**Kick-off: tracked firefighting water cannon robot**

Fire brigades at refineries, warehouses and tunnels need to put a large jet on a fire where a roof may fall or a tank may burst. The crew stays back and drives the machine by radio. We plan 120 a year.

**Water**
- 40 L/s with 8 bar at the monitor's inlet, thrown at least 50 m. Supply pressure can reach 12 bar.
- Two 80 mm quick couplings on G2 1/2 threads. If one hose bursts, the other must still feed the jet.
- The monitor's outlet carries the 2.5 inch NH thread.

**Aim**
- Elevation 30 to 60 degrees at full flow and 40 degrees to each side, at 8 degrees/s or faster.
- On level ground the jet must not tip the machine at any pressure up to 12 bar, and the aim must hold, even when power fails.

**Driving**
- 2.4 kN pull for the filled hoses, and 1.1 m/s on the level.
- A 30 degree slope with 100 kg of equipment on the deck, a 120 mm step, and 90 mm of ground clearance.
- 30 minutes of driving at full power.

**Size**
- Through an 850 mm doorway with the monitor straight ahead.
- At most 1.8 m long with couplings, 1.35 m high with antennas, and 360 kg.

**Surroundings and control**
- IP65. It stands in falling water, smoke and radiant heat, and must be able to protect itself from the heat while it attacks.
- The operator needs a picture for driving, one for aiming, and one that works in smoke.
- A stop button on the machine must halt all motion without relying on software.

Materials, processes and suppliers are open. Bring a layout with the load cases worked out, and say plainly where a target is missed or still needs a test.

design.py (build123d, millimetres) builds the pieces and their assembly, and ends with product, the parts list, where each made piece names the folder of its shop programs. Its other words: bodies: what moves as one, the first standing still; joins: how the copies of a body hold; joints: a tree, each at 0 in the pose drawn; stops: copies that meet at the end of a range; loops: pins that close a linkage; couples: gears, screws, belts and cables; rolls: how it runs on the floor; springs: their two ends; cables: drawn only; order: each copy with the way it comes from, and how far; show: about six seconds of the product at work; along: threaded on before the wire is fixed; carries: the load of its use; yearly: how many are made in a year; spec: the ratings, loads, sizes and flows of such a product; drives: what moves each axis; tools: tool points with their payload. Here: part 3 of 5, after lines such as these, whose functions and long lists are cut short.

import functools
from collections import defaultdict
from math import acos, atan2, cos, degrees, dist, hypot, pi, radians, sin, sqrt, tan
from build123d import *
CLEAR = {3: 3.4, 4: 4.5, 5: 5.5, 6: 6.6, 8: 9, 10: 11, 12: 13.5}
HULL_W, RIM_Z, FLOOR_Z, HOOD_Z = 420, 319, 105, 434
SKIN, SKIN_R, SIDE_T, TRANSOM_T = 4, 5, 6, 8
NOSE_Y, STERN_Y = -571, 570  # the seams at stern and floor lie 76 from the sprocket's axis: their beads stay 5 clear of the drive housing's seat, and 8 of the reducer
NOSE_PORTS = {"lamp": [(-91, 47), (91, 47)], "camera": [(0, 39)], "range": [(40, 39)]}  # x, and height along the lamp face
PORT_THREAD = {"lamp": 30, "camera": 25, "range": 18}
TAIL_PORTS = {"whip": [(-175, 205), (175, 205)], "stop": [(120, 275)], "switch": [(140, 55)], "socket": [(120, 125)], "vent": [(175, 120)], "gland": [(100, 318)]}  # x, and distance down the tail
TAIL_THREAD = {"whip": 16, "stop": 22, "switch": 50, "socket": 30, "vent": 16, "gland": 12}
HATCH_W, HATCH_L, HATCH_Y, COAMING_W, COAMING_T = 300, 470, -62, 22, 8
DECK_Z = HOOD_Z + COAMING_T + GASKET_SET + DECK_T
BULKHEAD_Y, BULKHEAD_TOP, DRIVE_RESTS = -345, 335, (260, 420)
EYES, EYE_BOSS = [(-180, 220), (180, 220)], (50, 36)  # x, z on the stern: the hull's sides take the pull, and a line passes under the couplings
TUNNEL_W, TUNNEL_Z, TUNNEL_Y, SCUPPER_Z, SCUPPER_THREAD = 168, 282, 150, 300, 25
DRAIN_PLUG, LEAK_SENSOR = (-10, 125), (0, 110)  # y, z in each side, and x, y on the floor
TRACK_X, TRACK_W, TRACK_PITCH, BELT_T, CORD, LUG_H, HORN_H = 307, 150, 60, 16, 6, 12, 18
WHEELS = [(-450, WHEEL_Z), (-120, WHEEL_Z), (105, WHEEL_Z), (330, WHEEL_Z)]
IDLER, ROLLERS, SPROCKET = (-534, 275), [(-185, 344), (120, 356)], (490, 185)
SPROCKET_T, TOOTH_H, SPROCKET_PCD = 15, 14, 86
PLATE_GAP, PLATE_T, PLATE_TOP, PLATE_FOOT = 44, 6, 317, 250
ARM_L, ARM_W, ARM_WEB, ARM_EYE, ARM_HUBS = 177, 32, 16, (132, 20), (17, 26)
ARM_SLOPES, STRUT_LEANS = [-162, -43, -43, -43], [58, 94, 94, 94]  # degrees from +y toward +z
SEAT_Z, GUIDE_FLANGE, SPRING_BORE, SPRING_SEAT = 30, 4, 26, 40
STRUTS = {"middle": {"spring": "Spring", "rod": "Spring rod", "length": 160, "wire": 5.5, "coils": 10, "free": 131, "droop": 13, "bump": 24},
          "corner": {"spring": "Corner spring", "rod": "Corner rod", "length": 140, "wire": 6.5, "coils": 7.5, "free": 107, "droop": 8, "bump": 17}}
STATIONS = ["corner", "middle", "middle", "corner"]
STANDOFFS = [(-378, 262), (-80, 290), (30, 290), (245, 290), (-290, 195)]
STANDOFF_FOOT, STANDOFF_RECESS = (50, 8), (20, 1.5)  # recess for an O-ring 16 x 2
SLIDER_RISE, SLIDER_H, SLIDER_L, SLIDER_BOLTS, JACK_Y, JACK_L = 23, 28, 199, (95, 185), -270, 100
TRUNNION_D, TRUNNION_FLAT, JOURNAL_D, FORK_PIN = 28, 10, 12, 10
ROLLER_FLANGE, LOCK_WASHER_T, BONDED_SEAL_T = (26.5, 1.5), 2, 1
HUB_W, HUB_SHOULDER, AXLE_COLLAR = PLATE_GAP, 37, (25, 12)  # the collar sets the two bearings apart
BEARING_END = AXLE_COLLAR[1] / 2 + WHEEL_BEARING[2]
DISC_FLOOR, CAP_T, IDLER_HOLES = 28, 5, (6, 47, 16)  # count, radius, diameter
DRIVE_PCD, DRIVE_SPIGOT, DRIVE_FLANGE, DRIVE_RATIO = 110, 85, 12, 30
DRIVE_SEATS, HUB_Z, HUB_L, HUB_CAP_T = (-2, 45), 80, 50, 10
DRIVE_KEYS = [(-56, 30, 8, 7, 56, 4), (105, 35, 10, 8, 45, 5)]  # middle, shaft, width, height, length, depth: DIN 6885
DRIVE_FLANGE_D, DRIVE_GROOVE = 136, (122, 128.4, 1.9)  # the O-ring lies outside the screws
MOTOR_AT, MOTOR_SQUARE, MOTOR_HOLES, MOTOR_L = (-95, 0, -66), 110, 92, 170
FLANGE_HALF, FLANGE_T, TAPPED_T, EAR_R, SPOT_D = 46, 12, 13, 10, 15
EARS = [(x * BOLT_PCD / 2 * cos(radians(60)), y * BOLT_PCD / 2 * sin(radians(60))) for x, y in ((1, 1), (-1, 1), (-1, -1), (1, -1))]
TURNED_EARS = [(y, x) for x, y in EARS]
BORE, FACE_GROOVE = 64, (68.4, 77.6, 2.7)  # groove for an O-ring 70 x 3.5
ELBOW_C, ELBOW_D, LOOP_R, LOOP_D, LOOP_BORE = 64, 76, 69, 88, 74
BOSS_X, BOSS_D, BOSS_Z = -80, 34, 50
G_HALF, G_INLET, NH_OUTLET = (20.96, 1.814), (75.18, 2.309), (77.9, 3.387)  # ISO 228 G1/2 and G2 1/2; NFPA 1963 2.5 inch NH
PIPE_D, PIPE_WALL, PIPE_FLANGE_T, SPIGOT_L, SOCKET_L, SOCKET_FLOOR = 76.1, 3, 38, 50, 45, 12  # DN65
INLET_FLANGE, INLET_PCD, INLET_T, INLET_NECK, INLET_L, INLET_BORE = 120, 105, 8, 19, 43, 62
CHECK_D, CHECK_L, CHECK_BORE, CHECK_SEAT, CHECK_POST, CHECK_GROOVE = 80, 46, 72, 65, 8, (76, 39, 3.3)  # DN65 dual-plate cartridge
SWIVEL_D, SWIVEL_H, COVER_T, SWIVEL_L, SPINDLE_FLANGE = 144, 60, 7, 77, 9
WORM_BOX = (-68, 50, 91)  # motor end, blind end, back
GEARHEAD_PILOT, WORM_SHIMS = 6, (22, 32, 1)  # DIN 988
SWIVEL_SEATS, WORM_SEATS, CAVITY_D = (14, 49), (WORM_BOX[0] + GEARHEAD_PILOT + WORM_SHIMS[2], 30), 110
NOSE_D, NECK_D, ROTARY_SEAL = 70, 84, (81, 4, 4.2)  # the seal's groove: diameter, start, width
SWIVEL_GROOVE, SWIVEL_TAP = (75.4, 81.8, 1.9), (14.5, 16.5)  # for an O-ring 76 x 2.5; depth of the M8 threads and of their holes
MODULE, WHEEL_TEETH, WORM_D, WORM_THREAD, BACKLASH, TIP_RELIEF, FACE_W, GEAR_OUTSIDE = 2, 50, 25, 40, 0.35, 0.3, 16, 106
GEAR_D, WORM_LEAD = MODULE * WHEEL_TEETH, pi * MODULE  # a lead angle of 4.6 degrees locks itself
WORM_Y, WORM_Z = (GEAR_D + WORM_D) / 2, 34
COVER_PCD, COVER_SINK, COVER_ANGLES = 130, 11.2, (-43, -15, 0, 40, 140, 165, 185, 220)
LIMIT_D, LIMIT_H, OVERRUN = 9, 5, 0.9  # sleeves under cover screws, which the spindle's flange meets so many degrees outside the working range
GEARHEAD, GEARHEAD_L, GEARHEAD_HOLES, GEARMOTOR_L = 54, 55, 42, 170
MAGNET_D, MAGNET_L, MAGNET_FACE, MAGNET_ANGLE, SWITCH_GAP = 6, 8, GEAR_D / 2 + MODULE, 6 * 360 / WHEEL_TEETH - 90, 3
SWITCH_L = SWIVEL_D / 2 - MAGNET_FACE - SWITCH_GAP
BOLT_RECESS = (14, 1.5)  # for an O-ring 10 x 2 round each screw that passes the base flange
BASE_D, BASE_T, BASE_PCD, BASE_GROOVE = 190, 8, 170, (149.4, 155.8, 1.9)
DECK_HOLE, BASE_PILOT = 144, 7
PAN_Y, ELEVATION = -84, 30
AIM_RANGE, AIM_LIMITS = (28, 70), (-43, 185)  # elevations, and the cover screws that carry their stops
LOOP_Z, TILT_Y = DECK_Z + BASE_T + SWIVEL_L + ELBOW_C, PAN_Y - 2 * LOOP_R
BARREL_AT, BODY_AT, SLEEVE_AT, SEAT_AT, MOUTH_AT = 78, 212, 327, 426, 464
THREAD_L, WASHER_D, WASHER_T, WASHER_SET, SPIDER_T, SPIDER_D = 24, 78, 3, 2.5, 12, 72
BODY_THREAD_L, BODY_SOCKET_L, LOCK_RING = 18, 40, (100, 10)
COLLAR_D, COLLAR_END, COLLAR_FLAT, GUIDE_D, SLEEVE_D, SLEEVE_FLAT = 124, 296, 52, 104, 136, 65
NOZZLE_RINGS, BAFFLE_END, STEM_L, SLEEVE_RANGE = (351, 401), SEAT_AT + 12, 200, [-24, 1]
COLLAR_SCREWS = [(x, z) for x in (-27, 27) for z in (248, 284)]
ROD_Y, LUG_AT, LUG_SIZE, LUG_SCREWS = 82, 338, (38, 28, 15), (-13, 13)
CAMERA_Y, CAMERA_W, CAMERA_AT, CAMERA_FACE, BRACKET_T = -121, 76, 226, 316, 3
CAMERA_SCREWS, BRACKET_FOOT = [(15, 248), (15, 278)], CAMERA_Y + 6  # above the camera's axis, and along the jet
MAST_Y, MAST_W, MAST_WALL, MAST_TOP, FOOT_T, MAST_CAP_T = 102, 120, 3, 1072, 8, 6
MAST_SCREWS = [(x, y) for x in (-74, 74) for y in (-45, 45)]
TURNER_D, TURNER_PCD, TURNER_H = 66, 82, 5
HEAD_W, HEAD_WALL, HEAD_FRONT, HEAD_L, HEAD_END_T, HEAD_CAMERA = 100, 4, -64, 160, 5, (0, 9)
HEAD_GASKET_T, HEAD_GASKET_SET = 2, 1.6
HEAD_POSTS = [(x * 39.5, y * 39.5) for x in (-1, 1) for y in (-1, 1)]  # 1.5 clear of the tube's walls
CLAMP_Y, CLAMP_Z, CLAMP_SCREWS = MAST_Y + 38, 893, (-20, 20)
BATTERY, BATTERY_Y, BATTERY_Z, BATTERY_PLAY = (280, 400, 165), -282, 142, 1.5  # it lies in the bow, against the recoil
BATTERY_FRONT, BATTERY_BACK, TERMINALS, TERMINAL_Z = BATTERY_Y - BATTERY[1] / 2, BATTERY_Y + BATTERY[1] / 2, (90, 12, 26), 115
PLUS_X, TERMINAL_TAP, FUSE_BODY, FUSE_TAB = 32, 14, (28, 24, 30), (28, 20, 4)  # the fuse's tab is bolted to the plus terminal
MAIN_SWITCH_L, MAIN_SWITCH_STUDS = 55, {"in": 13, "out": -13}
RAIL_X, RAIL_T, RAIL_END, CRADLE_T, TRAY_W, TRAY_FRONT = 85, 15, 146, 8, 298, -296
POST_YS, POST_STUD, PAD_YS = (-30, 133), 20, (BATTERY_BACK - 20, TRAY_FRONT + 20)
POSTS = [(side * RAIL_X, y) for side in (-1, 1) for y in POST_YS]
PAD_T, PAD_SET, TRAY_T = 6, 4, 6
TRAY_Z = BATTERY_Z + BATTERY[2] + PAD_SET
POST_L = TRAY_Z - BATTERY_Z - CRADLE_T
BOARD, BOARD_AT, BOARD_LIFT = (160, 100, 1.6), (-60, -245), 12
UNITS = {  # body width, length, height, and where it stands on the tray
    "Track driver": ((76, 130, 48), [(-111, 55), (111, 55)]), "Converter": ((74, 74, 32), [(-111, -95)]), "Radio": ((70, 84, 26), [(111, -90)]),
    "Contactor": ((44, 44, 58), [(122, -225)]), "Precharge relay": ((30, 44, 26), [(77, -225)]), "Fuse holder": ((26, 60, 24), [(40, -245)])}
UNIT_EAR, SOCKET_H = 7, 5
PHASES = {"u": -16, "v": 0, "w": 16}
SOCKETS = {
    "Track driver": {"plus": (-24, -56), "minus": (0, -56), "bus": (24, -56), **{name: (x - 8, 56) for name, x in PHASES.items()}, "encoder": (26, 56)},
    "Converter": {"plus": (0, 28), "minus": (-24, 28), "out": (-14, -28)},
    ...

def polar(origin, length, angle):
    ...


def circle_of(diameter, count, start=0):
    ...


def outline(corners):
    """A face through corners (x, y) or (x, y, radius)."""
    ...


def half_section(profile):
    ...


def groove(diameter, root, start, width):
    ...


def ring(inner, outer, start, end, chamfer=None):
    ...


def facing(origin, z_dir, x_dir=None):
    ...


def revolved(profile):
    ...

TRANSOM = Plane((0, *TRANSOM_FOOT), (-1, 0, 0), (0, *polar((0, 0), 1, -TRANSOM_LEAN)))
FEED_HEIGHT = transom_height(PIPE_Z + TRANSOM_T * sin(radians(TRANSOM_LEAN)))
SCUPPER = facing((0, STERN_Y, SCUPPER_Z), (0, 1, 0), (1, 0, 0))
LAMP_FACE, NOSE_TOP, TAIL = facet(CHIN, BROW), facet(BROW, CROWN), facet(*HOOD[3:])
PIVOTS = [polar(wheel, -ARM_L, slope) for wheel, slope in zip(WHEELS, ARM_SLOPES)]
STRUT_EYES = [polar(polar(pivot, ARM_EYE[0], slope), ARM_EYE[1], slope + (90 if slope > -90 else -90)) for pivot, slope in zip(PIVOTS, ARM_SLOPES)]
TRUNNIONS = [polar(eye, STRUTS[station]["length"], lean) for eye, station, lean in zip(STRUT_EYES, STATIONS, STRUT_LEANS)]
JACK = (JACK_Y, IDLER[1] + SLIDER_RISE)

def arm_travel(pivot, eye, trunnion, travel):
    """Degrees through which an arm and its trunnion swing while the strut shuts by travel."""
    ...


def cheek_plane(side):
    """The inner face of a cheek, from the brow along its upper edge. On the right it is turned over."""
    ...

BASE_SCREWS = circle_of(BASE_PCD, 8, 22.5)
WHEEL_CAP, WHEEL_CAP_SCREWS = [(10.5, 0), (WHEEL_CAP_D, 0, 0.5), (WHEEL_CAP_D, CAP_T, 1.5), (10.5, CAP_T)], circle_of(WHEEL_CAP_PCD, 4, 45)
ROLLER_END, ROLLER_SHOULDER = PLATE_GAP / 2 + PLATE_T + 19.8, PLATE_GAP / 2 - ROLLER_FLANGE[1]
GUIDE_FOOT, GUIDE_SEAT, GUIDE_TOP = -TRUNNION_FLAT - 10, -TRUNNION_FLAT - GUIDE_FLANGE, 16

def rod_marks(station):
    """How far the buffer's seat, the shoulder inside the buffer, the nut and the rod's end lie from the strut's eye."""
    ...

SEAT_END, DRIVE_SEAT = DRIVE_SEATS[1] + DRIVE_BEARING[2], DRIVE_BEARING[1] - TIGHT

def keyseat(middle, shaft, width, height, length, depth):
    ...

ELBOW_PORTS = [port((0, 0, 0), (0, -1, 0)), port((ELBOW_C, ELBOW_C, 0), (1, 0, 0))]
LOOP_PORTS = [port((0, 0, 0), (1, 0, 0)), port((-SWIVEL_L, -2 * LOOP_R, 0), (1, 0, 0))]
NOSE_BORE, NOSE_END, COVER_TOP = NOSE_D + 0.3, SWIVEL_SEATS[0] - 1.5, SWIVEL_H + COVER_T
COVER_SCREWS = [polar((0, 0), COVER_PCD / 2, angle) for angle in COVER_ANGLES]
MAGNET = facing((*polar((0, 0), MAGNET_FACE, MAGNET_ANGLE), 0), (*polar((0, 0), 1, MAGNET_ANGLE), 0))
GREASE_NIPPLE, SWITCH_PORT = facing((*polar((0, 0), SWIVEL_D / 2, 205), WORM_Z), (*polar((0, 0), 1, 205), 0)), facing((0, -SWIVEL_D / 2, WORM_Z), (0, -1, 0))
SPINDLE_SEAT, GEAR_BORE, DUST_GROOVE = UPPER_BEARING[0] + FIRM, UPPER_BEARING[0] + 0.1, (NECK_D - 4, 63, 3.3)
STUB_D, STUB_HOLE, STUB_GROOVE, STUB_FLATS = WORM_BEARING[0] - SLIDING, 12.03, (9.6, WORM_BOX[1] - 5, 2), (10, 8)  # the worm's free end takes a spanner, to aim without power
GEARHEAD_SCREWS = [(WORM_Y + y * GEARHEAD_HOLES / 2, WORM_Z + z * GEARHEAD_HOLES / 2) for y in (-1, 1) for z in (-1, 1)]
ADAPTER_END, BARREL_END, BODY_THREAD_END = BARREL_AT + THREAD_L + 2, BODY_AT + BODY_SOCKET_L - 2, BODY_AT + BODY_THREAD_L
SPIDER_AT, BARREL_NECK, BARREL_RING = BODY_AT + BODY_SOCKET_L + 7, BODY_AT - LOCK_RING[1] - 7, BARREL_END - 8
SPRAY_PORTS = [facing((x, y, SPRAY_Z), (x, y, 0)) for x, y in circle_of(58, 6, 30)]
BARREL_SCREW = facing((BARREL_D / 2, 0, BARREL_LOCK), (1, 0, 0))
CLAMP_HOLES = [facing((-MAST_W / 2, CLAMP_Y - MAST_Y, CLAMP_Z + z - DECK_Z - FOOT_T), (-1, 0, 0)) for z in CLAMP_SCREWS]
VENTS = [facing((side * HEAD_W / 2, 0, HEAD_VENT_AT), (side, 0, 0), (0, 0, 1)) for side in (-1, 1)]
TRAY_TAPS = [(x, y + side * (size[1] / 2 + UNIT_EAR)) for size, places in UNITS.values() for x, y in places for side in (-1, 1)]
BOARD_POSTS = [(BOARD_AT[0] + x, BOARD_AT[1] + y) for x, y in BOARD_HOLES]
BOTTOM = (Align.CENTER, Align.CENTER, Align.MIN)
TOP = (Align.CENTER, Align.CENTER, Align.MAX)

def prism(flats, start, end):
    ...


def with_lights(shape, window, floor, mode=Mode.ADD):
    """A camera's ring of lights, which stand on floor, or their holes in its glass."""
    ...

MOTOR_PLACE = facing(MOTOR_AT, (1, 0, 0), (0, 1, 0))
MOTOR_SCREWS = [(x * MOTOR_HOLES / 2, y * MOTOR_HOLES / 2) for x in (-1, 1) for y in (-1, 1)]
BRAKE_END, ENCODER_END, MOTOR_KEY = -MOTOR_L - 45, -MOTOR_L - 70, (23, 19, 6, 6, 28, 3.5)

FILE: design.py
MOTOR_SOCKETS = {name: facing((0, -y, z), (0, -1, 0)) for name, y, z in (*((name, 61, 50 + z - MOTOR_L) for name, z in PHASES.items()), ("brake", 52, BRAKE_END + 14), ("encoder", 35, ENCODER_END + 12))}


def socket(at, diameter, height):
    """A socket for a keyed plug, with its mouth at the given place."""
    add(at * revolved(ring(0, diameter, -height, 0, 0.5)))


def make_reducer_case():
    with BuildPart() as piece:
        revolve(half_section([(DRIVE_SPIGOT + 0.1, -SIDE_T), (128, -SIDE_T, 1), (128, -124, 6), (0, -124), (0, -116), (50.2, -116), (50.2, -110), (60.2, -110), (60.2, -100), (50.2, -100), (50.2, -14), (DRIVE_SPIGOT + 0.1, -14)]), Axis.Z)
        with Locations(MOTOR_PLACE):
            Box(MOTOR_SQUARE, MOTOR_SQUARE, 62, align=BOTTOM)
            add(revolved([(0, 0), (95.05, 0), (95.05, 5), (40.2, 5), *groove(40.2, 50.2, 14.9, 10.2), (40.2, 71), (0, 71)]), mode=Mode.SUBTRACT)
        with Locations(*(MOTOR_PLACE * Pos(*hole) * Rot(X=180) for hole in MOTOR_SCREWS)):
            Hole(8 / 2, 18)
        with Locations((0, 0, -SIDE_T)), PolarLocations(DRIVE_PCD / 2, 6):
            Hole(8 / 2, 18)
    return piece.part


def make_reducer_output():
    _, shaft, width, height, _, depth = DRIVE_KEYS[0]
    with BuildPart() as piece:
        revolve(half_section([(shaft + 0.03, -115.8), (50, -115.8), *groove(50, 60, -109.9, 9.8), (50, -14.2), (shaft + 0.03, -14.2)]), Axis.Z)
        Box(shaft / 2 + height - depth + 0.3, width, 120, align=(Align.MIN, Align.CENTER, Align.MAX), mode=Mode.SUBTRACT)
    return piece.part


def make_reducer_input():
    with BuildPart() as piece:
        revolve(half_section([(19.02, 6), (40, 6), *groove(40, 50, 15, 10), (40, 69.5), (0, 69.5), (0, 42), (19.02, 42)]), Axis.Z)
        Box(12.3, MOTOR_KEY[2], 42, align=(Align.MIN, Align.CENTER, Align.MIN), mode=Mode.SUBTRACT)
    return piece.part


def make_motor_stator():
    with BuildPart() as piece:
        with BuildSketch():
            RectangleRounded(MOTOR_SQUARE, MOTOR_SQUARE, 6)
        extrude(amount=-MOTOR_L)
        with Locations(*((x * 1.1, y * 1.1, -12) for x, y in MOTOR_SCREWS)):
            Cylinder(17, MOTOR_L, align=TOP, mode=Mode.SUBTRACT)
        Cylinder(95 / 2, 4, align=BOTTOM)
        add(revolved([(0, 4), (25.1, 4), (25.1, -20), (61, -20), (61, 20 - MOTOR_L), (20.1, 20 - MOTOR_L), (20.1, -MOTOR_L), (0, -MOTOR_L)]), mode=Mode.SUBTRACT)
        with Locations(*MOTOR_SCREWS):
            Hole(CLEAR[8] / 2, 12)
        for phase in PHASES:
            socket(MOTOR_SOCKETS[phase], 14, 8)
    return piece.part


def make_motor_rotor():
    with BuildPart() as piece:
        revolve(half_section([(0, 40), (19, 40, 1), (19, 4), (25, 4), (25, -20.2), (60, -20.2), (60, 20.2 - MOTOR_L), (20, 20.2 - MOTOR_L), (20, BRAKE_END),
                              (8, BRAKE_END), (8, BRAKE_END - 15), (0, BRAKE_END - 15)]), Axis.Z)
        add(keyseat(*MOTOR_KEY))
    return piece.part


def make_motor_brake():
    with BuildPart() as piece:
        revolve(half_section([(20.4, -MOTOR_L), (92, -MOTOR_L), *groove(92, 88, -MOTOR_L - 12, -4), (92, BRAKE_END, 3), (20.4, BRAKE_END)]), Axis.Z)
        socket(MOTOR_SOCKETS["brake"], 12, 8)
    return piece.part


def make_motor_encoder():
    with BuildPart() as piece:
        revolve(half_section([(21, BRAKE_END), (58, BRAKE_END), (58, ENCODER_END, 3), (0, ENCODER_END), (0, BRAKE_END - 17), (9, BRAKE_END - 17), (9, BRAKE_END - 1), (21, BRAKE_END - 1)]), Axis.Z)
        socket(MOTOR_SOCKETS["encoder"], 12, 8)
    return piece.part


GEARMOTOR_LEAD = (-36, 0, -GEARHEAD_L - 14)


def make_gearmotor():
    ribs = [point for k in range(1, 5) for point in groove(51, 48, 7 * k - GEARMOTOR_L, 3)]
    with BuildPart() as piece:
        with BuildSketch():
            RectangleRounded(GEARHEAD, GEARHEAD, 8)
        extrude(amount=-GEARHEAD_L)
        revolve(half_section([(0, -GEARMOTOR_L), (51, -GEARMOTOR_L, 3), *ribs, (51, 0), (31.92, 0), (31.92, GEARHEAD_PILOT, 0.5), (0, GEARHEAD_PILOT)]), Axis.Z)
        add(revolved([(0, GEARHEAD_PILOT), (24, GEARHEAD_PILOT), (24, -3), (12.1, -3), (12.1, -24), (16, -24), (16, -30), (0, -30)]), mode=Mode.SUBTRACT)
        with Locations(facing(GEARMOTOR_LEAD, (1, 0, 0))):
            Cylinder(7, 14, align=BOTTOM)
        with GridLocations(GEARHEAD_HOLES, GEARHEAD_HOLES, 2, 2):
            Hole(CLEAR[4] / 2)
    return piece.part


def make_gearmotor_shaft():
    with BuildPart() as piece:
        revolve(half_section([(0, -29.9), (15.8, -29.9), (15.8, -24.1), (12, -24.1), (12, -2.5), (0, -2.5)]), Axis.Z)
        with Locations((0, 0, -2.5)):
            Box(10, 3.95, 7, align=BOTTOM)
    return piece.part


def make_home_switch():
    with BuildPart() as piece:
        revolve(half_section([(0, -SWITCH_L), (8, -SWITCH_L), (8, 16), (7, 16), (7, 22), (0, 22)]), Axis.Z)
        add(prism(13, 0, 4))
    return piece.part


ACTUATOR_BACK, ACTUATOR_MOTOR, ACTUATOR_TOP = COLLAR_END - 60, COLLAR_END - 20, 128


def make_actuator_case():
    length = COLLAR_END + 6 - ACTUATOR_BACK
    with BuildPart() as piece:
        extrude(Pos(Z=ACTUATOR_BACK) * outline([(-33, COLLAR_FLAT), (33, COLLAR_FLAT), (33, COLLAR_FLAT + 6), (-33, COLLAR_FLAT + 6)]), COLLAR_END - 2 - ACTUATOR_BACK)
        extrude(Pos(Z=ACTUATOR_BACK) * outline([(-21, COLLAR_FLAT + 6), (21, COLLAR_FLAT + 6), (21, 104, 8), (-21, 104, 8)]), length - 6)
        with Locations(facing((0, 100, ACTUATOR_MOTOR), (0, 1, 0))):
            Cylinder(20, ACTUATOR_TOP - 100, align=BOTTOM)
        with Locations((0, ROD_Y, COLLAR_END)):
            Cylinder(12.1 / 2, 54, align=TOP, mode=Mode.SUBTRACT)
        with Locations(*(facing((x, COLLAR_FLAT + 6, z), (0, 1, 0)) for x, z in COLLAR_SCREWS)):
            Hole(CLEAR[5] / 2, 6)
    return piece.part


def make_actuator_rod():
    return revolved([(0, LUG_AT - 70), (12, LUG_AT - 70), (12, LUG_AT), (8, LUG_AT), (8, LUG_AT + LUG_SIZE[2] + 11, 0.6), (0, LUG_AT + LUG_SIZE[2] + 11)])


def make_actuator_knob():
    return revolved([(0, 0), (36, 0), (34, 12, 3), (0, 12)])


def make_nozzle_camera():
    with BuildPart() as piece:
        with BuildSketch(Plane.XY.offset(CAMERA_AT)):
            RectangleRounded(CAMERA_W, CAMERA_W, 18)
        extrude(amount=CAMERA_FACE - 12 - CAMERA_AT)
        with Locations(*(facing((side * CAMERA_W / 2, y, z), (side, 0, 0)) for side in (-1, 1) for y, z in CAMERA_SCREWS)):
            Hole(5 / 2, 10)
    return piece.part


def make_camera_bezel():
    return with_lights(revolved([(0, 0), (72, 0), (72, 12, 3), (50, 12), (46, 8), (46, 6), (0, 6)]), 46, 6)


VALVE_H, COIL_Z = 92, 62


def make_valve():
    with BuildPart() as piece:
        revolve(half_section([(13, -13), (G_HALF[0], -13, 1), (G_HALF[0], 0), (36, 0, 1), (36, VALVE_H, 2), (G_HALF[0], VALVE_H), (G_HALF[0], VALVE_H - 16), (13, VALVE_H - 16)]), Axis.Z)
        with Locations(facing((-15, 0, COIL_Z), (-1, 0, 0))):
            Cylinder(17, 25, align=BOTTOM)
    return piece.part


def make_valve_coil():
    with BuildPart() as piece:
        with BuildSketch(Plane.YZ.offset(-40)):
            with Locations((0, COIL_Z)):
                RectangleRounded(36, 44, 8)
        extrude(amount=-48)
    return piece.part


def make_check_valve():
    outer, seat, disc = CHECK_D - 0.1, CHECK_L - CHECK_POST, CHECK_SEAT / 2 + 2
    with BuildPart() as piece:
        revolve(half_section([(CHECK_BORE, 0), (outer, 0, 0.8), *groove(outer, *CHECK_GROOVE), (outer, CHECK_L, 0.8), (CHECK_SEAT, CHECK_L), (CHECK_SEAT, seat), (CHECK_BORE, seat)]), Axis.Z)
        with Locations((0, 0, seat)):
            Box(CHECK_BORE, CHECK_POST, CHECK_POST, align=BOTTOM)
        for side in (-1, 1):
            with BuildSketch(Plane.XZ.offset(side * 1.5)):
                with Locations((0, seat)):
                    Circle(disc)
                    Rectangle(2 * disc, disc, align=(Align.CENTER, Align.MIN), mode=Mode.SUBTRACT)
            extrude(amount=side * 2)
    return piece.part


def make_hose_coupling():
    depth = INLET_L - INLET_NECK + WASHER_SET
    with BuildPart() as piece:
        revolve(half_section([(G_INLET[0], 0, 1), (96, 0, 2), (96, 30), (88, 34), (88, 48), (112, 56), (112, 78), (106, 80), (106, 86), (112, 88), (112, 124, 5), (82, 124),
                              (82, 70), (BORE, 60), (BORE, depth), (78, depth), (78, depth - 4), (G_INLET[0], depth - 4)]), Axis.Z)
        with Locations((0, 0, 4)), PolarLocations(48, 4, 45):
            Box(12, 10, 22, align=BOTTOM)
    return piece.part


def make_turner_case():
    with BuildPart() as piece:
        revolve(half_section([(30.1, -70), (TURNER_D, -70, 2), (TURNER_D, 0), (94, 0), (94, TURNER_H - 1), (48.2, TURNER_H - 1), (48.2, -10), (30.1, -10)]), Axis.Z)
        with Locations((0, 0, TURNER_H - 1)), PolarLocations(TURNER_PCD / 2, 4, 45):
            CounterSinkHole(CLEAR[4] / 2, 9 / 2, None, 90)
    return piece.part


def make_turner_output():
    with BuildPart() as piece:
        revolve(half_section([(14, -70), (30, -70), (30, -9.9), (48, -9.9), (48, TURNER_H), (20, TURNER_H), (20, TURNER_H + 13), (14, TURNER_H + 13)]), Axis.Z)
        with Locations((18, 0, TURNER_H)):
            Cylinder(4 / 2, 3, align=BOTTOM)
    return piece.part


def battery_terminal(x):
    return facing((x, BATTERY[1] / 2 + TERMINALS[1], TERMINAL_Z), (0, 1, 0), (1, 0, 0))


def make_terminal_fuse():
    reach, width, thickness = FUSE_TAB
    with BuildPart() as piece:
        with BuildSketch():
            with Locations((reach / 2, 0)):
                SlotCenterToCenter(reach, width)
            Circle(CLEAR[8] / 2, mode=Mode.SUBTRACT)
        extrude(amount=thickness)
        with BuildSketch():
            with Locations((reach, 0)):
                RectangleRounded(*FUSE_BODY[:2], 3)
        extrude(amount=FUSE_BODY[2])
    return piece.part


def make_battery():
    with BuildPart() as piece:
        with BuildSketch():
            RectangleRounded(*BATTERY[:2], 8)
        extrude(amount=BATTERY[2])
        with Locations((0, (BATTERY[1] + TERMINALS[1]) / 2, TERMINAL_Z)):
            Box(*TERMINALS)
        with Locations(battery_terminal(PLUS_X)):
            Hole(8 / 2, TERMINAL_TAP)
        with Locations((0, 0, BATTERY[2])), GridLocations(1, 240, 1, 2):  # two sunk handles
            Box(120, 80, 45, align=TOP, mode=Mode.SUBTRACT)
            with Locations((0, 0, -10)):
                Cylinder(9, 120, rotation=(0, 90, 0))
    return piece.part


def make_unit(name):
    """A cased unit on the tray, with an ear at each end."""
    width, length, height = UNITS[name][0]
    with BuildPart() as piece:
        with BuildSketch():
            RectangleRounded(width, length, 3)
        extrude(amount=height)
        with BuildSketch():
            RectangleRounded(20, length + 4 * UNIT_EAR - 2, 4)
            with GridLocations(1, length + 2 * UNIT_EAR, 1, 2):
                Circle(CLEAR[4] / 2, mode=Mode.SUBTRACT)
        extrude(amount=2)
        if width > 72:  # cooling fins
            with Locations((0, 0, height)), GridLocations(9, 1, 7, 1):
                Box(5, length - 36, 10, align=TOP, mode=Mode.SUBTRACT)
        for point in SOCKETS[name].values():
            socket(Pos(*point, height + SOCKET_H), 12, SOCKET_H + 1)
    return piece.part


# ---------------------------------------------------------------- where each copy stands, and how it gets there

# Screws are set with anaerobic thread locker, which also seals the tapped holes that go through the deck and the transom.
# Pipe threads, the swivels' covers and the gearmotors' flanges are laid in sealant, and the gear rooms are packed with grease.

PLACES, BODIES, AT = defaultdict(list), defaultdict(list), {}
JOINS, JOINTS, STOPS, LOOPS, COUPLES, SPRINGS, DRIVES, ROLLING = ([] for _ in range(8))
UP, FLIP, ORIGIN = Vector(0, 0, 1), Rot(X=180), Location()


def put(piece, at, body="hull"):
    PLACES[piece].append(at)
    name = f"{piece}-{len(PLACES[piece])}"
    AT[name] = at
    BODIES[body].append(name)
    return name


def copies(piece, shape):
    return [at * shape for at in PLACES[piece]]


def spot(at, *point):
    return (at * Pos(*point)).position if point else at.position

def way(at, *direction):
    return spot(at, *(direction or (0, 0, 1))) - at.position


def side_view(x, point=(0, 0), angle=0):
    """A place whose x and y are the robot's y and z."""
    return facing((x, *point), (1, 0, 0), (0, 1, 0)) * Rot(Z=angle)


def front_view(y):
    """A place whose x and y are the robot's x and z."""
    return Pos(Y=y) * Rot(X=90)


def step(names, direction=None, travel=None, **more):
    return {"put": [names] if isinstance(names, str) else list(names), **({"from": direction, "travel": travel} if direction is not None else {}), **more}


def group(name, steps, direction=None, travel=None, **more):
    return [{"group": name, "steps": steps}, step("@" + name, direction, travel, **more)]


def fit(piece, at, body="hull", travel=60, back=False):
    """Puts one copy, and gives its name and the step that slides it in along its own axis."""
    name = put(piece, at, body)
    return name, step(name, way(at) * (-1 if back else 1), travel)


def fasten(piece, places, body="hull", travel=90):
    return step([put(piece, at, body) for at in places], way(places[0]), travel)


def through_hatch(name, clear, rise=0):
    """A piece that is brought in by the deck opening and moved last along its own axis."""
    first = way(AT[name]) * clear
    start = spot(AT[name]) + first
    return step(name, path=[first, Vector(max(-100, min(100, start.X)) - start.X, HATCH_Y - start.Y, rise), UP * 400])


def join(kind, first, *others):
    JOINS.extend([first, other, kind] for other in others)


def hinge(name, on, at, axis=(1, 0, 0), **more):
    JOINTS.append({"name": name, "type": "hinge", "on": on, "moves": name, "at": at, "axis": axis, **more})


def ball_bearing(kind, at, shaft, housing):
    return [put(f"Bearing {kind} inner ring", at, shaft), put(f"Bearing {kind} outer ring", at, housing)]


def circlip(piece, at, holder, body, direction):
    name = put(piece, at, body)
    join("snap", name, holder)
    return step(name, direction, 130)


def face_ring(at, body="hull", piece="O-ring 70x3.5", cord=3.5, depth=FACE_GROOVE[2]):
    """An O-ring in the groove of a face whose outward direction is the z of at."""
    return fit(piece, at * Pos(Z=cord / 2 - depth), body, 20)[1]


def shaft_ring(piece, at, body="hull"):
    return step(put(piece, at, body), in_place="opened")  # an O-ring is closed, and is stretched over its shaft


def on_washers(screw, washer, thickness, places, body="hull", travel=90):
    return [fasten(washer, places, body, travel), fasten(screw, [at * Pos(Z=thickness) for at in places], body, travel)]


def end_bolt(cap, thickness, bolt, at, body):
    """A cap on a shaft's end, and its bolt on a wedge-locking washer, which holds in both senses of turning."""
    return [fit(cap, at, body)[1], *on_washers(bolt, "Locking washer 10", LOCK_WASHER_T, [at * Pos(Z=thickness)], body)]


def panel_unit(piece, nut, at, thickness, body="hull", window=None):
    """A unit, the glass in its front, and the ring nut behind the panel."""
    unit = [put(piece, at, body)] + ([put(window[0], at * Pos(Z=window[1]), body)] if window else [])
    return step(unit, way(at), 90), put(nut, at * Pos(Z=-thickness) * FLIP, body)


def build_hull():
    belly, hood, spine = put("Belly plate", ORIGIN), put("Hood", ORIGIN), put("Spine", ORIGIN)
    sides = [put("Hull side", side_view(x)) for x in (-HULL_W / 2, HULL_W / 2 - SIDE_T)]
    uppers = [put("Hood side", side_view(x)) for x in (-HULL_W / 2, HULL_W / 2 - SKIN)]
    cheeks = [put("Cheek", cheek_plane(-1).offset(-SKIN).location), put("Cheek", cheek_plane(1).location)]
    bulkhead, rests = put("Bulkhead", front_view(BULKHEAD_Y)), [put("Drive rest", front_view(y)) for y in DRIVE_RESTS]
    rails = [put("Battery rail", side_view(side * RAIL_X)) for side in (-1, 1)]
    tunnel, dam = put("Pipe tunnel", ORIGIN), put("Tunnel end", front_view(TUNNEL_Y))
    transom, coaming = put("Transom", TRANSOM.location), put("Coaming", Pos(Z=HOOD_Z))
    eyes = [facing((x, STERN_Y + EYE_BOSS[1], z), (0, 1, 0), (1, 0, 0)) for x, z in EYES]
    bosses = [put("Eye boss", at * FLIP) for at in eyes]
    join("weld", belly, *sides, *bosses, *rails, *rests, bulkhead, transom)  # TIG; the outer seams and the tunnel's are watertight
    join("weld", tunnel, dam, belly, hood)
    join("weld", hood, *uppers, *cheeks, spine, transom, coaming, belly)
    join("weld", bulkhead, *sides)
    join("weld", spine, transom)
    for side, upper, cheek in zip(sides, uppers, cheeks):
        join("weld", upper, side, cheek)
    steps = [step(belly), step(bosses, (0, 1, 0), 40), step(sides, UP, 250), step(rails + rests, UP, 250), step(bulkhead, UP, 250), step(tunnel, UP, 150), step(dam, (0, -1, 0), 30),
             step(uppers, UP, 150), step(hood, UP, 150), step(spine, UP, 150),
             step(cheeks[0], -way(AT[cheeks[0]]), 80), step(cheeks[1], way(AT[cheeks[1]]), 80), step(transom, TRANSOM.z_dir, 60), step(coaming, UP, 30)]
    units = {"lamp": ("Lamp", ("Lamp lens", 2)), "camera": ("Nose camera", ("Nose camera glass", 1)), "range": ("Range sensor", None),
             "whip": ("Whip", None), "stop": ("Stop button", None), "switch": ("Main switch", None), "socket": ("Charging socket", None), "vent": ("Breather", None), "gland": ("Cable gland", None)}
    for plane, ports, threads in ((LAMP_FACE, NOSE_PORTS, PORT_THREAD), (TAIL, TAIL_PORTS, TAIL_THREAD)):
        for kind, places in ports.items():
            for place in places:
                unit, nut = panel_unit(units[kind][0], f"Ring nut M{threads[kind]}", plane.location * Pos(*place, SKIN), SKIN, window=units[kind][1])
                steps += [unit, through_hatch(nut, MAIN_SWITCH_L + 10 if kind == "switch" else 55, 100 if plane is LAMP_FACE else 0)]
    scupper, nut = panel_unit("Scupper valve", f"Ring nut M{SCUPPER_THREAD}", SCUPPER, SKIN)
    sensor, stuck_on = fit("Leak sensor", Pos(*LEAK_SENSOR, FLOOR_Z + SKIN), travel=400)
    join("glue", belly, sensor)
    steps += [scupper, step(nut, path=[(0, -40, 0), UP * 70, (0, HATCH_Y - STERN_Y, 0), UP * 200]), stuck_on, fasten("Towing eye", eyes)]
    for side in (-1, 1):
        feet = [facing((side * HULL_W / 2, *point), (side, 0, 0)) for point in STANDOFFS]
        steps.append(fasten("Drain plug", [facing((side * HULL_W / 2, *DRAIN_PLUG), (side, 0, 0))]))
        steps += [fasten("O-ring 16x2", [at * Pos(Z=STANDOFF_RECESS[1] / 2) for at in feet]), fasten("Standoff", feet), *(through_hatch(put("Cap screw M12x25", at * Pos(Z=-SIDE_T) * FLIP), 95) for at in feet)]
    return steps


def build_drive(side, hand):
    """Motor, reducer, bearing housing and sprocket of one track."""
    at, out = facing((side * HULL_W / 2, *SPROCKET), (side, 0, 0), (0, 1, 0)), Vector(side, 0, 0)
    turning, rotor_body, motor = f"{hand} track", f"{hand} motor", at * MOTOR_PLACE
    reducer = [put("Reducer case", at), put("Reducer output", at, turning), put("Reducer input", motor, rotor_body)]
    parts = [put("Track motor stator", motor), put("Track motor rotor", motor, rotor_body), put("Track motor brake", motor), put("Track motor encoder", motor)]
    steps = group(f"{hand} drive unit", [step(reducer), step(parts, -way(motor), 60), fasten("Cap screw M8x25", [motor * Pos(x, y, -12) * FLIP for x, y in MOTOR_SCREWS], travel=260)],
                  path=[UP * 12, out * -139, (0, -420, 0), UP * 400])
    housing, shaft = put("Drive housing", at), put("Drive shaft", at, turning)
    inner, outer = (ball_bearing("6207", at * Pos(Z=z), turning, "hull") for z in DRIVE_SEATS)
    seal, keys = put("Shaft seal", at * Pos(Z=SEAT_END + 6)), [put("Key 8x7x56", at, turning), put("Key 10x8x45", at, turning)]
    join("press", housing, seal, inner[1], outer[1])
    join("press", shaft, inner[0], outer[0], *keys)  # the keys are tapped into P9 seats
    steps += group(f"{hand} drive housing", [
        step(housing), step(outer, -out, 90), step(seal, out, 20), step(shaft, out, 190), fit("Bearing spacer", at, turning, 160, back=True)[1], step(inner, -out, 130),
        circlip("Circlip 35", at * Pos(Z=DRIVE_SEATS[0] - 1.5), shaft, turning, -out), circlip("Circlip 72", at * Pos(Z=DRIVE_SEATS[0] - 2.5), housing, "hull", -out),
        step(keys, (0, 1, 0), 70), face_ring(at * FLIP, piece="O-ring 123x2.5", cord=2.5, depth=DRIVE_GROOVE[2]) | {"travel": 120}], out, 150)
    hub, sprocket = put("Sprocket hub", at * Pos(Z=HUB_Z), turning), put("Sprocket", at * Pos(Z=TRACK_X - HULL_W / 2), turning)
    cap = at * Pos(Z=HUB_Z + HUB_L)
    steps += [*on_washers("Cap screw M8x35", "Bonded seal 8", BONDED_SEAL_T, [at * Pos(x, y, DRIVE_FLANGE) for x, y in circle_of(DRIVE_PCD, 6)], travel=160), step(hub, out, 70), step(sprocket, out, 70),
              *on_washers("Hex bolt M8x25", "Locking washer 8", LOCK_WASHER_T, [AT[sprocket] * Pos(x, y, SPROCKET_T / 2) for x, y in circle_of(SPROCKET_PCD, 6, 30)], turning),
              *end_bolt("Hub cap", HUB_CAP_T, "Hex bolt M10x25", cap, turning)]
    hinge(turning, "hull", spot(at))
    hinge(rotor_body, "hull", spot(motor), (0, 1, 0))
    COUPLES.append({"follows": rotor_body, "drive": turning, "ratio": side * DRIVE_RATIO, "between": [reducer[2], reducer[1]], "unit": True})
    DRIVES.append({"joint": turning, "by": parts[:2], "rated": 175, "peak": 300, "speed": 600, "brake": True})
    return steps, sprocket


def build_hub(at, carrier, carrier_body, body):
    """The live axle, with a bearing pressed against each side of its collar, slid into an arm or a slider."""
    pair = [ball_bearing("6004", at * Pos(Z=z), body, carrier_body) for z in (-BEARING_END, AXLE_COLLAR[1] / 2)]
    axle = put("Wheel axle", at, body)
    join("press", axle, pair[0][0], pair[1][0])
    return [*group(f"{body} axle", [step(axle), step(pair[0], -way(at), 50), step(pair[1], way(at), 50)], way(at), 90),
            circlip("Circlip 42", at * Pos(Z=BEARING_END), carrier, carrier_body, way(at))]


def build_discs(centre, body, side, inner, outer):
    """The two discs of a wheel, each screwed to a cap that is bolted to the axle."""
    steps, discs = [], []
    for out, piece in ((-side, inner), (side, outer)):
        at = facing(centre, (out, 0, 0), (0, 1, 0)) * Pos(Z=BEARING_END)
        disc, on = fit(piece, at, body)
        steps += [on, *end_bolt("Wheel cap", CAP_T, "Hex bolt M10x20", at * Pos(Z=DISC_FLOOR), body), fasten("Button screw M5x16", [at * Pos(x, y, DISC_FLOOR + CAP_T) for x, y in WHEEL_CAP_SCREWS], body)]
        discs.append(disc)
    return steps, discs[1]


def build_arm(side, hand, k):
    """One swing arm with its hub and its spring strut."""
    x, leading, kind = side * TRACK_X, ARM_SLOPES[k] < -90, STRUTS[STATIONS[k]]
    arm_body, wheel_body, rod_body, guide_body = (f"{hand} {part} {k + 1}" for part in ("arm", "wheel", "strut", "trunnion"))
    at = side_view(x, PIVOTS[k], ARM_SLOPES[k]) * (FLIP if leading else ORIGIN)
    strut = facing((x, *STRUT_EYES[k]), (0, *polar((0, 0), 1, STRUT_LEANS[k])), (1, 0, 0))
    arm, along = put("Swing arm", at, arm_body), way(strut)
    bushes = [fit("Arm bush", at * turn * Pos(Z=ARM_W / 2), arm_body, 30) for turn in (ORIGIN, FLIP)]
    fork, rod, pin = put("Spring fork", strut, rod_body), put(kind["rod"], strut, rod_body), put("Fork pin", strut * Rot(Y=90) * Pos(Z=-15), rod_body)
    trunnion, guide = put("Trunnion", side_view(x, TRUNNIONS[k], STRUT_LEANS[k]), guide_body), put("Spring guide", strut * Pos(Z=kind["length"]), guide_body)
    buffer_at, _, nut_at, _ = rod_marks(STATIONS[k])
    spring, buffer, nut = put(kind["spring"], strut * Pos(Z=SEAT_Z)), put("Bump buffer", strut * Pos(Z=buffer_at), rod_body), put("Lock nut M12", strut * Pos(Z=nut_at), rod_body)
    join("press", arm, bushes[0][0], bushes[1][0])
    join("press", fork, pin)
    join("press", rod, buffer)
    join("press", trunnion, guide)
    steps = [step(arm), bushes[0][1], bushes[1][1], *build_hub(at * Pos(X=ARM_L), arm, arm_body, wheel_body), step(fork, along, 60), step(pin, (1, 0, 0), 50),
             step(rod, along, 40), step(buffer, along, 120), step(spring, along, 190), step(guide, along, 80), step(trunnion, along, 70), step(nut, along, 30)]
    stroke, axis = [-kind["droop"], kind["bump"]], (-1 if leading else 1, 0, 0)
    swing, rock = zip(*(arm_travel(PIVOTS[k], STRUT_EYES[k], TRUNNIONS[k], travel) for travel in stroke))
    hinge(arm_body, "hull", spot(at), axis, range=swing)
    hinge(wheel_body, arm_body, (x, *WHEELS[k]))
    hinge(guide_body, "hull", (x, *TRUNNIONS[k]), axis, range=rock)
    JOINTS.append({"name": rod_body, "type": "slide", "on": guide_body, "moves": rod_body, "at": (x, *TRUNNIONS[k]), "axis": along, "range": stroke})
    LOOPS.append({"between": [rod_body, arm_body], "at": spot(strut), "axis": (1, 0, 0)})
    STOPS.extend({"joint": joint, "at": angle, "between": [stop, guide]} for joint, ends in ((arm_body, swing), (guide_body, rock)) for angle, stop in zip(ends, (nut, rod)))
    SPRINGS.append({"copy": spring, "from": [rod_body, spot(strut, 0, 0, SEAT_Z)], "to": [guide_body, spot(strut, 0, 0, kind["length"] + GUIDE_SEAT)]})
    return group(f"{arm_body} set", steps, (side, 0, 0), 90)


def build_carrier(side, hand, sprocket):
    """The side plates with everything between them, built on the bench, and then the track."""
    x, out, outside = side * TRACK_X, Vector(side, 0, 0), PLATE_GAP / 2 + PLATE_T

    def across(point, offset, direction=1):
        return facing((x + side * offset, *point), out * direction, (0, 1, 0))

    plates = [put("Side plate", side_view(x + side * k * (PLATE_GAP + PLATE_T) / 2)) for k in (-1, 1)]
    roller_bodies, idler_body = [f"{hand} roller {k + 1}" for k in range(len(ROLLERS))], f"{hand} idler"
    seats = [[ball_bearing("F6901", across(point, k * ROLLER_SHOULDER, k), body, "hull") for point, body in zip(ROLLERS, roller_bodies)] for k in (-1, 1)]
    for plate, pairs in zip(plates, seats):
        join("press", plate, *(pair[1] for pair in pairs))
    clamps = [(IDLER[0] + offset, JACK[1]) for offset in SLIDER_BOLTS]
    slider = put("Idler slider", side_view(x, IDLER))  # it slides by SLIDER_TRAVEL for tensioning, and stands here as clamped
    steps = [step(plates[0]), *(step(pair, out, 20) for pair in seats[0]), fasten("Hex bolt M10x70", [across(point, -outside, -1) for point in PIVOTS + clamps]),
             fasten("Sleeve", [across(point, 0) for point in PIVOTS]), step([put("Roller axle", across(point, 0), body) for point, body in zip(ROLLERS, roller_bodies)], out, 60)]
    for k in range(len(WHEELS)):
        steps += build_arm(side, hand, k)
    jack = facing((x, JACK_Y + TRUNNION_FLAT, JACK[1]), (0, 1, 0), (1, 0, 0))
    steps += group(f"{hand} slider set", [step(slider), *build_hub(AT[slider], slider, "hull", idler_body)], out, 90)
    steps += group(f"{hand} jack", [step(put("Jack nut", side_view(x, JACK, 180))), fit("Thin nut M10", jack)[1],
                                    fasten(f"Hex bolt M10x{JACK_L}", [jack * Pos(Z=IDLER[0] + SLIDER_L + JACK_L - JACK_Y - TRUNNION_FLAT)])], out, 60)
    steps += group(f"{hand} outer plate", [step(plates[1]), *(step(pair, -out, 20) for pair in seats[1])], out, 60)
    steps.append(fasten("Lock nut M10", [across(point, outside) for point in PIVOTS + clamps]))
    riders = []
    for point, body in zip(ROLLERS, roller_bodies):
        for k in (-1, 1):
            at = across(point, k * outside, k)
            roller, on = fit("Top roller", at, body)
            steps += [on, fit("Washer 6", at * Pos(Z=20), body)[1], fasten("Cap screw M6x14", [at * Pos(Z=21.6)], body)]
        hinge(body, "hull", (x, *point))
        riders.append((body, roller))
    for k, point in enumerate(WHEELS):
        more, disc = build_discs((x, *point), f"{hand} wheel {k + 1}", side, "Road wheel", "Road wheel" if k else "Front wheel")
        steps += more
        riders.append((f"{hand} wheel {k + 1}", disc))
    more, disc = build_discs((x, *IDLER), idler_body, side, "Idler wheel", "Idler wheel")
    hinge(idler_body, "hull", (x, *IDLER))
    steps = group(f"{hand} carrier", steps + more, out, 200)
    spacers = [put("Sleeve", across(point, 0)) for point in STANDOFFS]
    track = put("Track", side_view(x))
    COUPLES.extend({"follows": body, "drive": f"{hand} track", "between": [wheel, sprocket], "belt": track} for body, wheel in [*riders, (idler_body, disc)])
    ROLLING.append([f"{hand} track", sprocket])
    laid_on = step(track, in_place="wound")  # it is endless, and is levered on with the idler back and the outer discs off
    return [*steps, step(spacers[1:-1], UP, 120), step(spacers[0], path=[(0, -75, -75), out * 90]), step(spacers[-1], path=[(0, 15, 50), (0, 65, 0), UP * 150]),
            fasten("Hex bolt M10x80", [across(point, outside) for point in STANDOFFS]), laid_on]


def build_electrics():
    top = TRAY_Z + TRAY_T
    battery = put("Battery", Pos(0, BATTERY_Y, BATTERY_Z))
    plus = AT[battery] * battery_terminal(PLUS_X)
    steps = [step(battery, path=[(0, 200, 0), UP * 400]), fit("Battery cradle", Pos(Z=BATTERY_Z), travel=400)[1],
             *(step(put(piece, at), path=[(0, 40, 0), UP * 400]) for piece, at in (("Terminal fuse", plus), ("Cap screw M8x16", plus * Pos(Z=FUSE_TAB[2])))),
             fasten("Tray post", [Pos(x, y, TRAY_Z - POST_L) for x, y in POSTS], travel=400)]
    tray, pads = put("Tray", Pos(Z=TRAY_Z)), [put("Battery pad", Pos(0, y, TRAY_Z - PAD_T)) for y in PAD_YS]
    studs = [put("Board standoff", Pos(x, y, TRAY_Z)) for x, y in BOARD_POSTS]
    join("glue", tray, *pads)
    join("press", tray, *studs)
    on_tray = [step(tray), step(studs, -UP, 20), step(pads, -UP, 20), fit("Controller board", Pos(*BOARD_AT, TRAY_Z + BOARD_LIFT))[1],
               fasten("Cap screw M3x6", [Pos(x, y, TRAY_Z + BOARD_LIFT + BOARD[2]) for x, y in BOARD_POSTS]),
               step([put(name, Pos(x, y, top)) for name, (_, places) in UNITS.items() for x, y in places], UP, 80), fasten("Cap screw M4x8", [Pos(x, y, top + 2) for x, y in TRAY_TAPS])]
    return steps + group("wired tray", on_tray, UP, 300) + [fasten("Cap screw M6x14", [Pos(x, y, top) for x, y in POSTS], travel=250)]


def build_swivel(name, at, fixed, gearmotor, lead_turn, travel, limits, torque, speed):
    """A swivel with its worm drive. limits: the angles of the cover screws that carry a stop. Gives the steps that build it on the bench."""
    worm_body, axis = f"{name} worm", way(at)
    shaft = at * facing((0, WORM_Y, WORM_Z), (1, 0, 0), (0, -1, 0))
    motor, screws = shaft * Pos(Z=WORM_BOX[0]), {angle: at * Pos(*point, COVER_TOP) for angle, point in zip(COVER_ANGLES, COVER_SCREWS)}
    housing, cover = put("Swivel housing", at, fixed), put("Swivel cover", at, fixed)
    worm, spindle, wheel = put("Worm", shaft, worm_body), put("Spindle", at, name), put("Worm wheel", at * Pos(Z=WORM_Z), name)
    near, far = (ball_bearing("7201", shaft * Pos(Z=z), worm_body, fixed) for z in WORM_SEATS)
    lower, upper = (ball_bearing(kind, at * Pos(Z=z), name, fixed) for kind, z in zip(("6815", "16015"), SWIVEL_SEATS))
    key, magnet = put("Key 6x6x16", at, name), put("Magnet", AT[wheel] * MAGNET * Pos(Z=-MAGNET_L), name)
    unit = [put(gearmotor, motor * Rot(Z=lead_turn), fixed), put(f"{gearmotor} shaft", motor, worm_body)]
    sleeves, ends = [put("Limit sleeve", screws[angle], fixed) for angle in limits], [travel[0] - OVERRUN, travel[1] + OVERRUN]
    join("press", worm, near[0])
    join("press", spindle, lower[0], upper[0], key)
    join("glue", wheel, magnet)
    join("glue", cover, *sleeves)  # so that no stop is moved to another screw
    hinge(name, fixed, spot(at), axis, range=ends)
    hinge(worm_body, fixed, spot(shaft), way(shaft))
    STOPS.extend({"joint": name, "at": ends[k], "between": [spindle, sleeves[k]]} for k in (0, -1))
    COUPLES.append({"follows": worm_body, "drive": name, "ratio": WHEEL_TEETH, "between": [worm, wheel]})
    DRIVES.append({"joint": name, "by": unit, "rated": torque, "peak": round(1.4 * torque), "speed": speed})
    rotating = [step(spindle), shaft_ring("O-ring 80x2.5", at * Pos(Z=DUST_GROOVE[1] + DUST_GROOVE[2] / 2), name), step(cover, -axis, 80), step(upper, -axis, 70),
                circlip("Circlip 75", at * Pos(Z=SWIVEL_SEATS[1] - 2.5), spindle, name, -axis), step(key, way(at, 1, 0, 0), 50),
                *group(f"{name} wheel", [step(wheel), step(magnet, way(AT[magnet]), 15)], -axis, 60), step(lower, -axis, 40)]
    worm_set = [step(worm), step(near, -way(shaft), 30), shaft_ring("O-ring 9.5x1.5", shaft * Pos(Z=STUB_GROOVE[1] + STUB_GROOVE[2] / 2), worm_body)]
    return [step(housing), shaft_ring("Rotary seal", at * Pos(Z=ROTARY_SEAL[1] + 0.1), fixed), step(far, -way(shaft), 130), *group(f"{name} spindle set", rotating, axis, 80),
            fasten("Countersunk screw M5x16", [place for angle, place in screws.items() if angle not in limits], fixed),
            step(sleeves, axis, 30), fasten("Cap screw M5x20", [AT[sleeve] * Pos(Z=LIMIT_H) for sleeve in sleeves], fixed),
            *group(f"{name} worm set", worm_set, -way(shaft), 135, lead=WORM_LEAD, at=spot(shaft)), fit("Shim pack", motor * Pos(Z=GEARHEAD_PILOT), fixed, 30, back=True)[1], step(unit, -way(shaft), 30),
            fasten("Cap screw M4x65", [at * facing((WORM_BOX[0] - GEARHEAD_L, y, z), (-1, 0, 0)) for y, z in GEARHEAD_SCREWS], fixed, 200),
            fit("Home switch", at * SWITCH_PORT, fixed)[1], fit("Grease nipple", at * GREASE_NIPPLE, fixed, 30)[1],
            face_ring(at * FLIP, fixed, "O-ring 76x2.5", 2.5, SWIVEL_GROOVE[2])]


def elbow_at(origin, into, out):
    return facing(origin, Vector(out).cross(Vector(into)), out)


def flange_screws(piece, face, body, ears=EARS, thickness=FLANGE_T):
    """Screws from behind a flange, whose face is at face and looks along its z."""
    return fasten(piece, [face * Pos(x, y, -thickness) * FLIP for x, y in ears], body, 40)


JET = Vector(0, *polar((0, 0), 1, 180 - ELEVATION))
PAN = Pos(0, PAN_Y, DECK_Z + BASE_T)
LOOP = Pos(-ELBOW_C, PAN_Y, LOOP_Z)
TILT = facing((-ELBOW_C - SWIVEL_L, TILT_Y, LOOP_Z), (1, 0, 0), -JET)
NOZZLE = facing((0, TILT_Y, LOOP_Z), JET, (1, 0, 0))
VALVE = LOOP * Pos(BOSS_X, 0, BOSS_Z)
HEAD = facing((0, MAST_Y + HEAD_FRONT + HEAD_L, MAST_TOP + TURNER_H + HEAD_W / 2), (0, -1, 0), (1, 0, 0))
WYE = facing(TRANSOM.from_local_coords((0, FEED_HEIGHT, TRANSOM_T + PIPE_FLANGE_T)), TRANSOM.y_dir, TRANSOM.z_dir)


def build_nozzle():
    def at(z, y=0):
        return NOZZLE * Pos(0, y, z)

    up, body = way(NOZZLE, 0, 1, 0), "tilt"
    stem_end = BAFFLE_END + 9  # the baffle is screwed along its stem to set the flow, and stands here as locked by its nut
    core = [step(put("Spider", at(SPIDER_AT), body)), fit("Baffle stem", at(stem_end), body, 30)[1], fit("Thin nut M12", at(SPIDER_AT) * FLIP, body, 30)[1]]
    shell = put("Nozzle body", NOZZLE, body)
    head = [step(shell), *group("baffle stem", core, -JET, 260), circlip("Circlip 72", at(SPIDER_AT - 2.5), shell, body, -JET), fit("Baffle", NOZZLE, body)[1], fit("Thin nut M12", at(BAFFLE_END), body)[1],
            *(shaft_ring("O-ring 98x3.5", at(z + 2.35), body) for z in NOZZLE_RINGS), fit("Pattern sleeve", NOZZLE, "sleeve", 140)[1]]
    barrel = [step(put("Barrel", NOZZLE, body)), fit("Hose washer", at(ADAPTER_END), body, back=True)[1], fit("Lock ring", at(BODY_AT - LOCK_RING[1]), body)[1], shaft_ring("O-ring 70x3.5", at(BARREL_RING + 2.35), body)]
    steps = [*group("barrel", barrel, JET, 60), fit("Set screw M6x8", NOZZLE * BARREL_SCREW, body, 30)[1], *group("nozzle", head, JET, 60)]
    actuator = [put("Sleeve actuator", NOZZLE, body), put("Sleeve actuator rod", at(0, ROD_Y), "sleeve"), put("Sleeve actuator knob", at(ACTUATOR_MOTOR, ACTUATOR_TOP) * Rot(X=-90), body)]
    steps += [*group("sleeve drive", [step(actuator), fit("Sleeve lug", at(LUG_AT, SLEEVE_FLAT), "sleeve")[1], fit("Lock nut M8", at(LUG_AT + LUG_SIZE[2], ROD_Y), "sleeve")[1]], up, 60),
              fasten("Cap screw M5x16", [NOZZLE * facing((x, COLLAR_FLAT + 6, z), (0, 1, 0)) for x, z in COLLAR_SCREWS], body),
              fasten("Cap screw M5x30", [NOZZLE * facing((x, SLEEVE_FLAT + LUG_SIZE[1] - 5, LUG_AT + LUG_SIZE[2] / 2), (0, 1, 0)) for x in LUG_SCREWS], "sleeve"),
              step(put("Camera bracket", NOZZLE, body), -up, 40),
              fasten("Cap screw M5x12", [NOZZLE * facing((x, -COLLAR_FLAT - BRACKET_T, z), (0, -1, 0)) for x, z in COLLAR_SCREWS], body),
              step([put("Nozzle camera", at(0, CAMERA_Y), body), put("Nozzle camera bezel", at(CAMERA_FACE - 12, CAMERA_Y), body), put("Nozzle camera glass", at(CAMERA_FACE - 6, CAMERA_Y), body)], -up, 90),
              *(fasten("Cap screw M5x12", [NOZZLE * facing((side * (CAMERA_W / 2 + BRACKET_T), CAMERA_Y + y, z), (side, 0, 0)) for y, z in CAMERA_SCREWS], body) for side in (-1, 1))]
    JOINTS.append({"name": "sleeve", "type": "slide", "on": body, "moves": "sleeve", "at": spot(at(SLEEVE_AT)), "axis": JET, "range": SLEEVE_RANGE})
    DRIVES.append({"joint": "sleeve", "by": actuator[:2], "rated": 500, "peak": 750, "speed": 6})
    return steps


def build_elbow(name, at, body, direction):
    ports = [at * plane.location for plane in ELBOW_PORTS]
    return group(name, [step(put("Elbow", at, body)), *(face_ring(face, body) for face in ports)], direction, 120), ports


def build_turntable():
    """The pan swivel on the deck, and the elbow under it."""
    base = Pos(0, PAN_Y, DECK_Z)
    steps = group("base", [step(put("Base flange", base)), face_ring(base * FLIP, piece="O-ring 150x2.5", cord=2.5, depth=BASE_GROOVE[2])], UP, 30)
    steps += [fasten("Countersunk screw M6x14", [base * Pos(x, y, BASE_T) for x, y in BASE_SCREWS]), *(face_ring(PAN * Pos(*ear), piece="O-ring 10x2", cord=2, depth=BOLT_RECESS[1]) for ear in TURNED_EARS)]
    # The motor gives 0.062 N m an ampere at 3000 rpm; 15:1 at 85%, 50:1 at 45%; 2.5 A rated, limited to 3.5 A.
    steps += group("pan swivel", build_swivel("pan", PAN, "hull", "Pan gearmotor", 180, [-45, 45], [0], 43, 24), UP, 40)
    more, ports = build_elbow("feed elbow", elbow_at((0, PAN_Y, DECK_Z - BASE_PILOT), -UP, (0, 1, 0)), "hull", -UP)
    return [*steps, *more, flange_screws("Cap screw M8x40", ports[0], "hull"), fit("Pipe socket", ports[1])[1], flange_screws("Cap screw M8x25", ports[1], "hull")]


def build_monitor():
    """All that turns with the pan swivel."""
    riser, outlet = elbow_at(spot(PAN, 0, 0, SWIVEL_L), UP, (-1, 0, 0)), elbow_at(spot(TILT, 0, 0, SWIVEL_L), (1, 0, 0), JET)
    steps, riser_ports = build_elbow("riser", riser, "pan", UP)
    steps.append(flange_screws("Cap screw M8x20", riser_ports[0], "pan"))
    # The same motor; 36:1 at 80%, 50:1 at 45%; 2 A rated, limited to 2.8 A, at which the wheel's flanks bear 340 MPa of the 425 that they may.
    arm = build_swivel("tilt", TILT, "pan", "Tilt gearmotor", -90, [aim - ELEVATION for aim in AIM_RANGE], AIM_LIMITS, 80, 10)
    JOINTS[-2]["axis"] = -way(TILT)
    COUPLES[-1]["ratio"] *= -1
    more, ports = build_elbow("outlet", outlet, "tilt", Vector(1, 0, 0))
    arm += [*more, flange_screws("Cap screw M8x20", ports[0], "tilt"), fit("Outlet adapter", NOZZLE, "tilt")[1], flange_screws("Cap screw M8x25", ports[1], "tilt"),
            step(put("U-bend", LOOP, "pan"), path=[(-1, 0, 0), (0, 25, -25), (-150, 0, 0)]), flange_screws("Cap screw M8x25", LOOP * LOOP_PORTS[1].location, "pan")]
    rose = VALVE * Pos(Z=VALVE_H)
    sprinkler = [step(put("Sprinkler head", rose, "pan")), *(fit("Spray nozzle", rose * at, "pan", 20)[1] for at in SPRAY_PORTS)]
    steps += [*group("tilt swivel", arm, path=[(-6, 0, 0), UP * 200]), flange_screws("Cap screw M8x25", riser_ports[1], "pan"), *build_nozzle(),
              step([put("Sprinkler valve", VALVE, "pan"), put("Sprinkler valve coil", VALVE, "pan")], UP, 40), *group("sprinkler", sprinkler, UP, 60)]
    return steps

def build_mast():
    foot, tube = put("Mast foot", Pos(0, MAST_Y, DECK_Z)), put("Mast tube", Pos(0, MAST_Y, DECK_Z + FOOT_T))
    cap, top = put("Mast cap", Pos(0, MAST_Y, MAST_TOP - MAST_CAP_T)), Pos(0, MAST_Y, MAST_TOP)
    join("weld", tube, foot, cap)  # MAG
    turner = [put("Head turner", top), put("Head turner output", top, "head")]
    clamp = put("Cable clamp", facing((MAST_WALL - MAST_W / 2, CLAMP_Y, CLAMP_Z), (1, 0, 0), (0, 1, 0)))
    shell, vents = put("Head shell", HEAD, "head"), [fit("Head vent", HEAD * at, "head", 20) for at in VENTS]
    join("glue", shell, *(name for name, _ in vents))
    steps = [step(foot), step(tube, UP, 30), step(cap, UP, 30), step(clamp, path=[(46, MAST_Y - CLAMP_Y, 0), UP * 250]), fasten("Button screw M5x10", [AT[tube] * at for at in CLAMP_HOLES]),
             step(turner, UP, 90), fasten("Countersunk screw M4x10", [top * Pos(x, y, TURNER_H - 1) for x, y in circle_of(TURNER_PCD, 4, 45)]),
             step(shell, UP, 40), *(on for _, on in vents), step(put("Ring nut M20", top * Pos(Z=TURNER_H + HEAD_WALL), "head"), path=[UP * 20, (0, -120, 0)])]
    front, back = HEAD * Pos(Z=HEAD_L + HEAD_GASKET_SET), HEAD * Pos(Z=-HEAD_GASKET_SET) * Rot(Y=180)
    ends, gaskets = [put("Head back", back, "head"), put("Head front", front, "head")], [put("Head gasket", at * FLIP, "head") for at in (back, front)]
    for end, gasket in zip(ends, gaskets):
        join("glue", end, gasket)
    sensor, sensor_nut = panel_unit("Gas sensor", "Ring nut M30", back * Pos(Z=HEAD_END_T), HEAD_END_T, "head")
    camera, camera_nut = panel_unit("Head camera", "Ring nut M50", front * Pos(*HEAD_CAMERA, HEAD_END_T), HEAD_END_T, "head", ("Head camera window", 5))
    steps += group("head back", [step(ends[0]), step(gaskets[0], way(front), 10), sensor, step(sensor_nut, way(HEAD), 60), fasten("Head post", [HEAD * Pos(x, y, -HEAD_GASKET_SET) for x, y in HEAD_POSTS], "head"),
                                 fasten("Button screw M5x16", [back * Pos(x, y, HEAD_END_T) for x, y in HEAD_POSTS], "head")], way(back), 180)
    steps += group("head front", [step(ends[1]), step(gaskets[1], way(back), 10), camera, step(camera_nut, way(back), 60)], way(front), 80)
    steps.append(fasten("Button screw M5x16", [front * Pos(x, y, HEAD_END_T) for x, y in HEAD_POSTS], "head"))
    hinge("head", "hull", spot(top), UP, range=[-170, 170])
    DRIVES.append({"joint": "head", "by": turner, "rated": 2, "peak": 4, "speed": 90})
    return [*group("mast", steps, UP, 40), *on_washers("Cap screw M8x16", "Washer 8", 1.6, [Pos(x, MAST_Y + y, DECK_Z + FOOT_T) for x, y in MAST_SCREWS])]
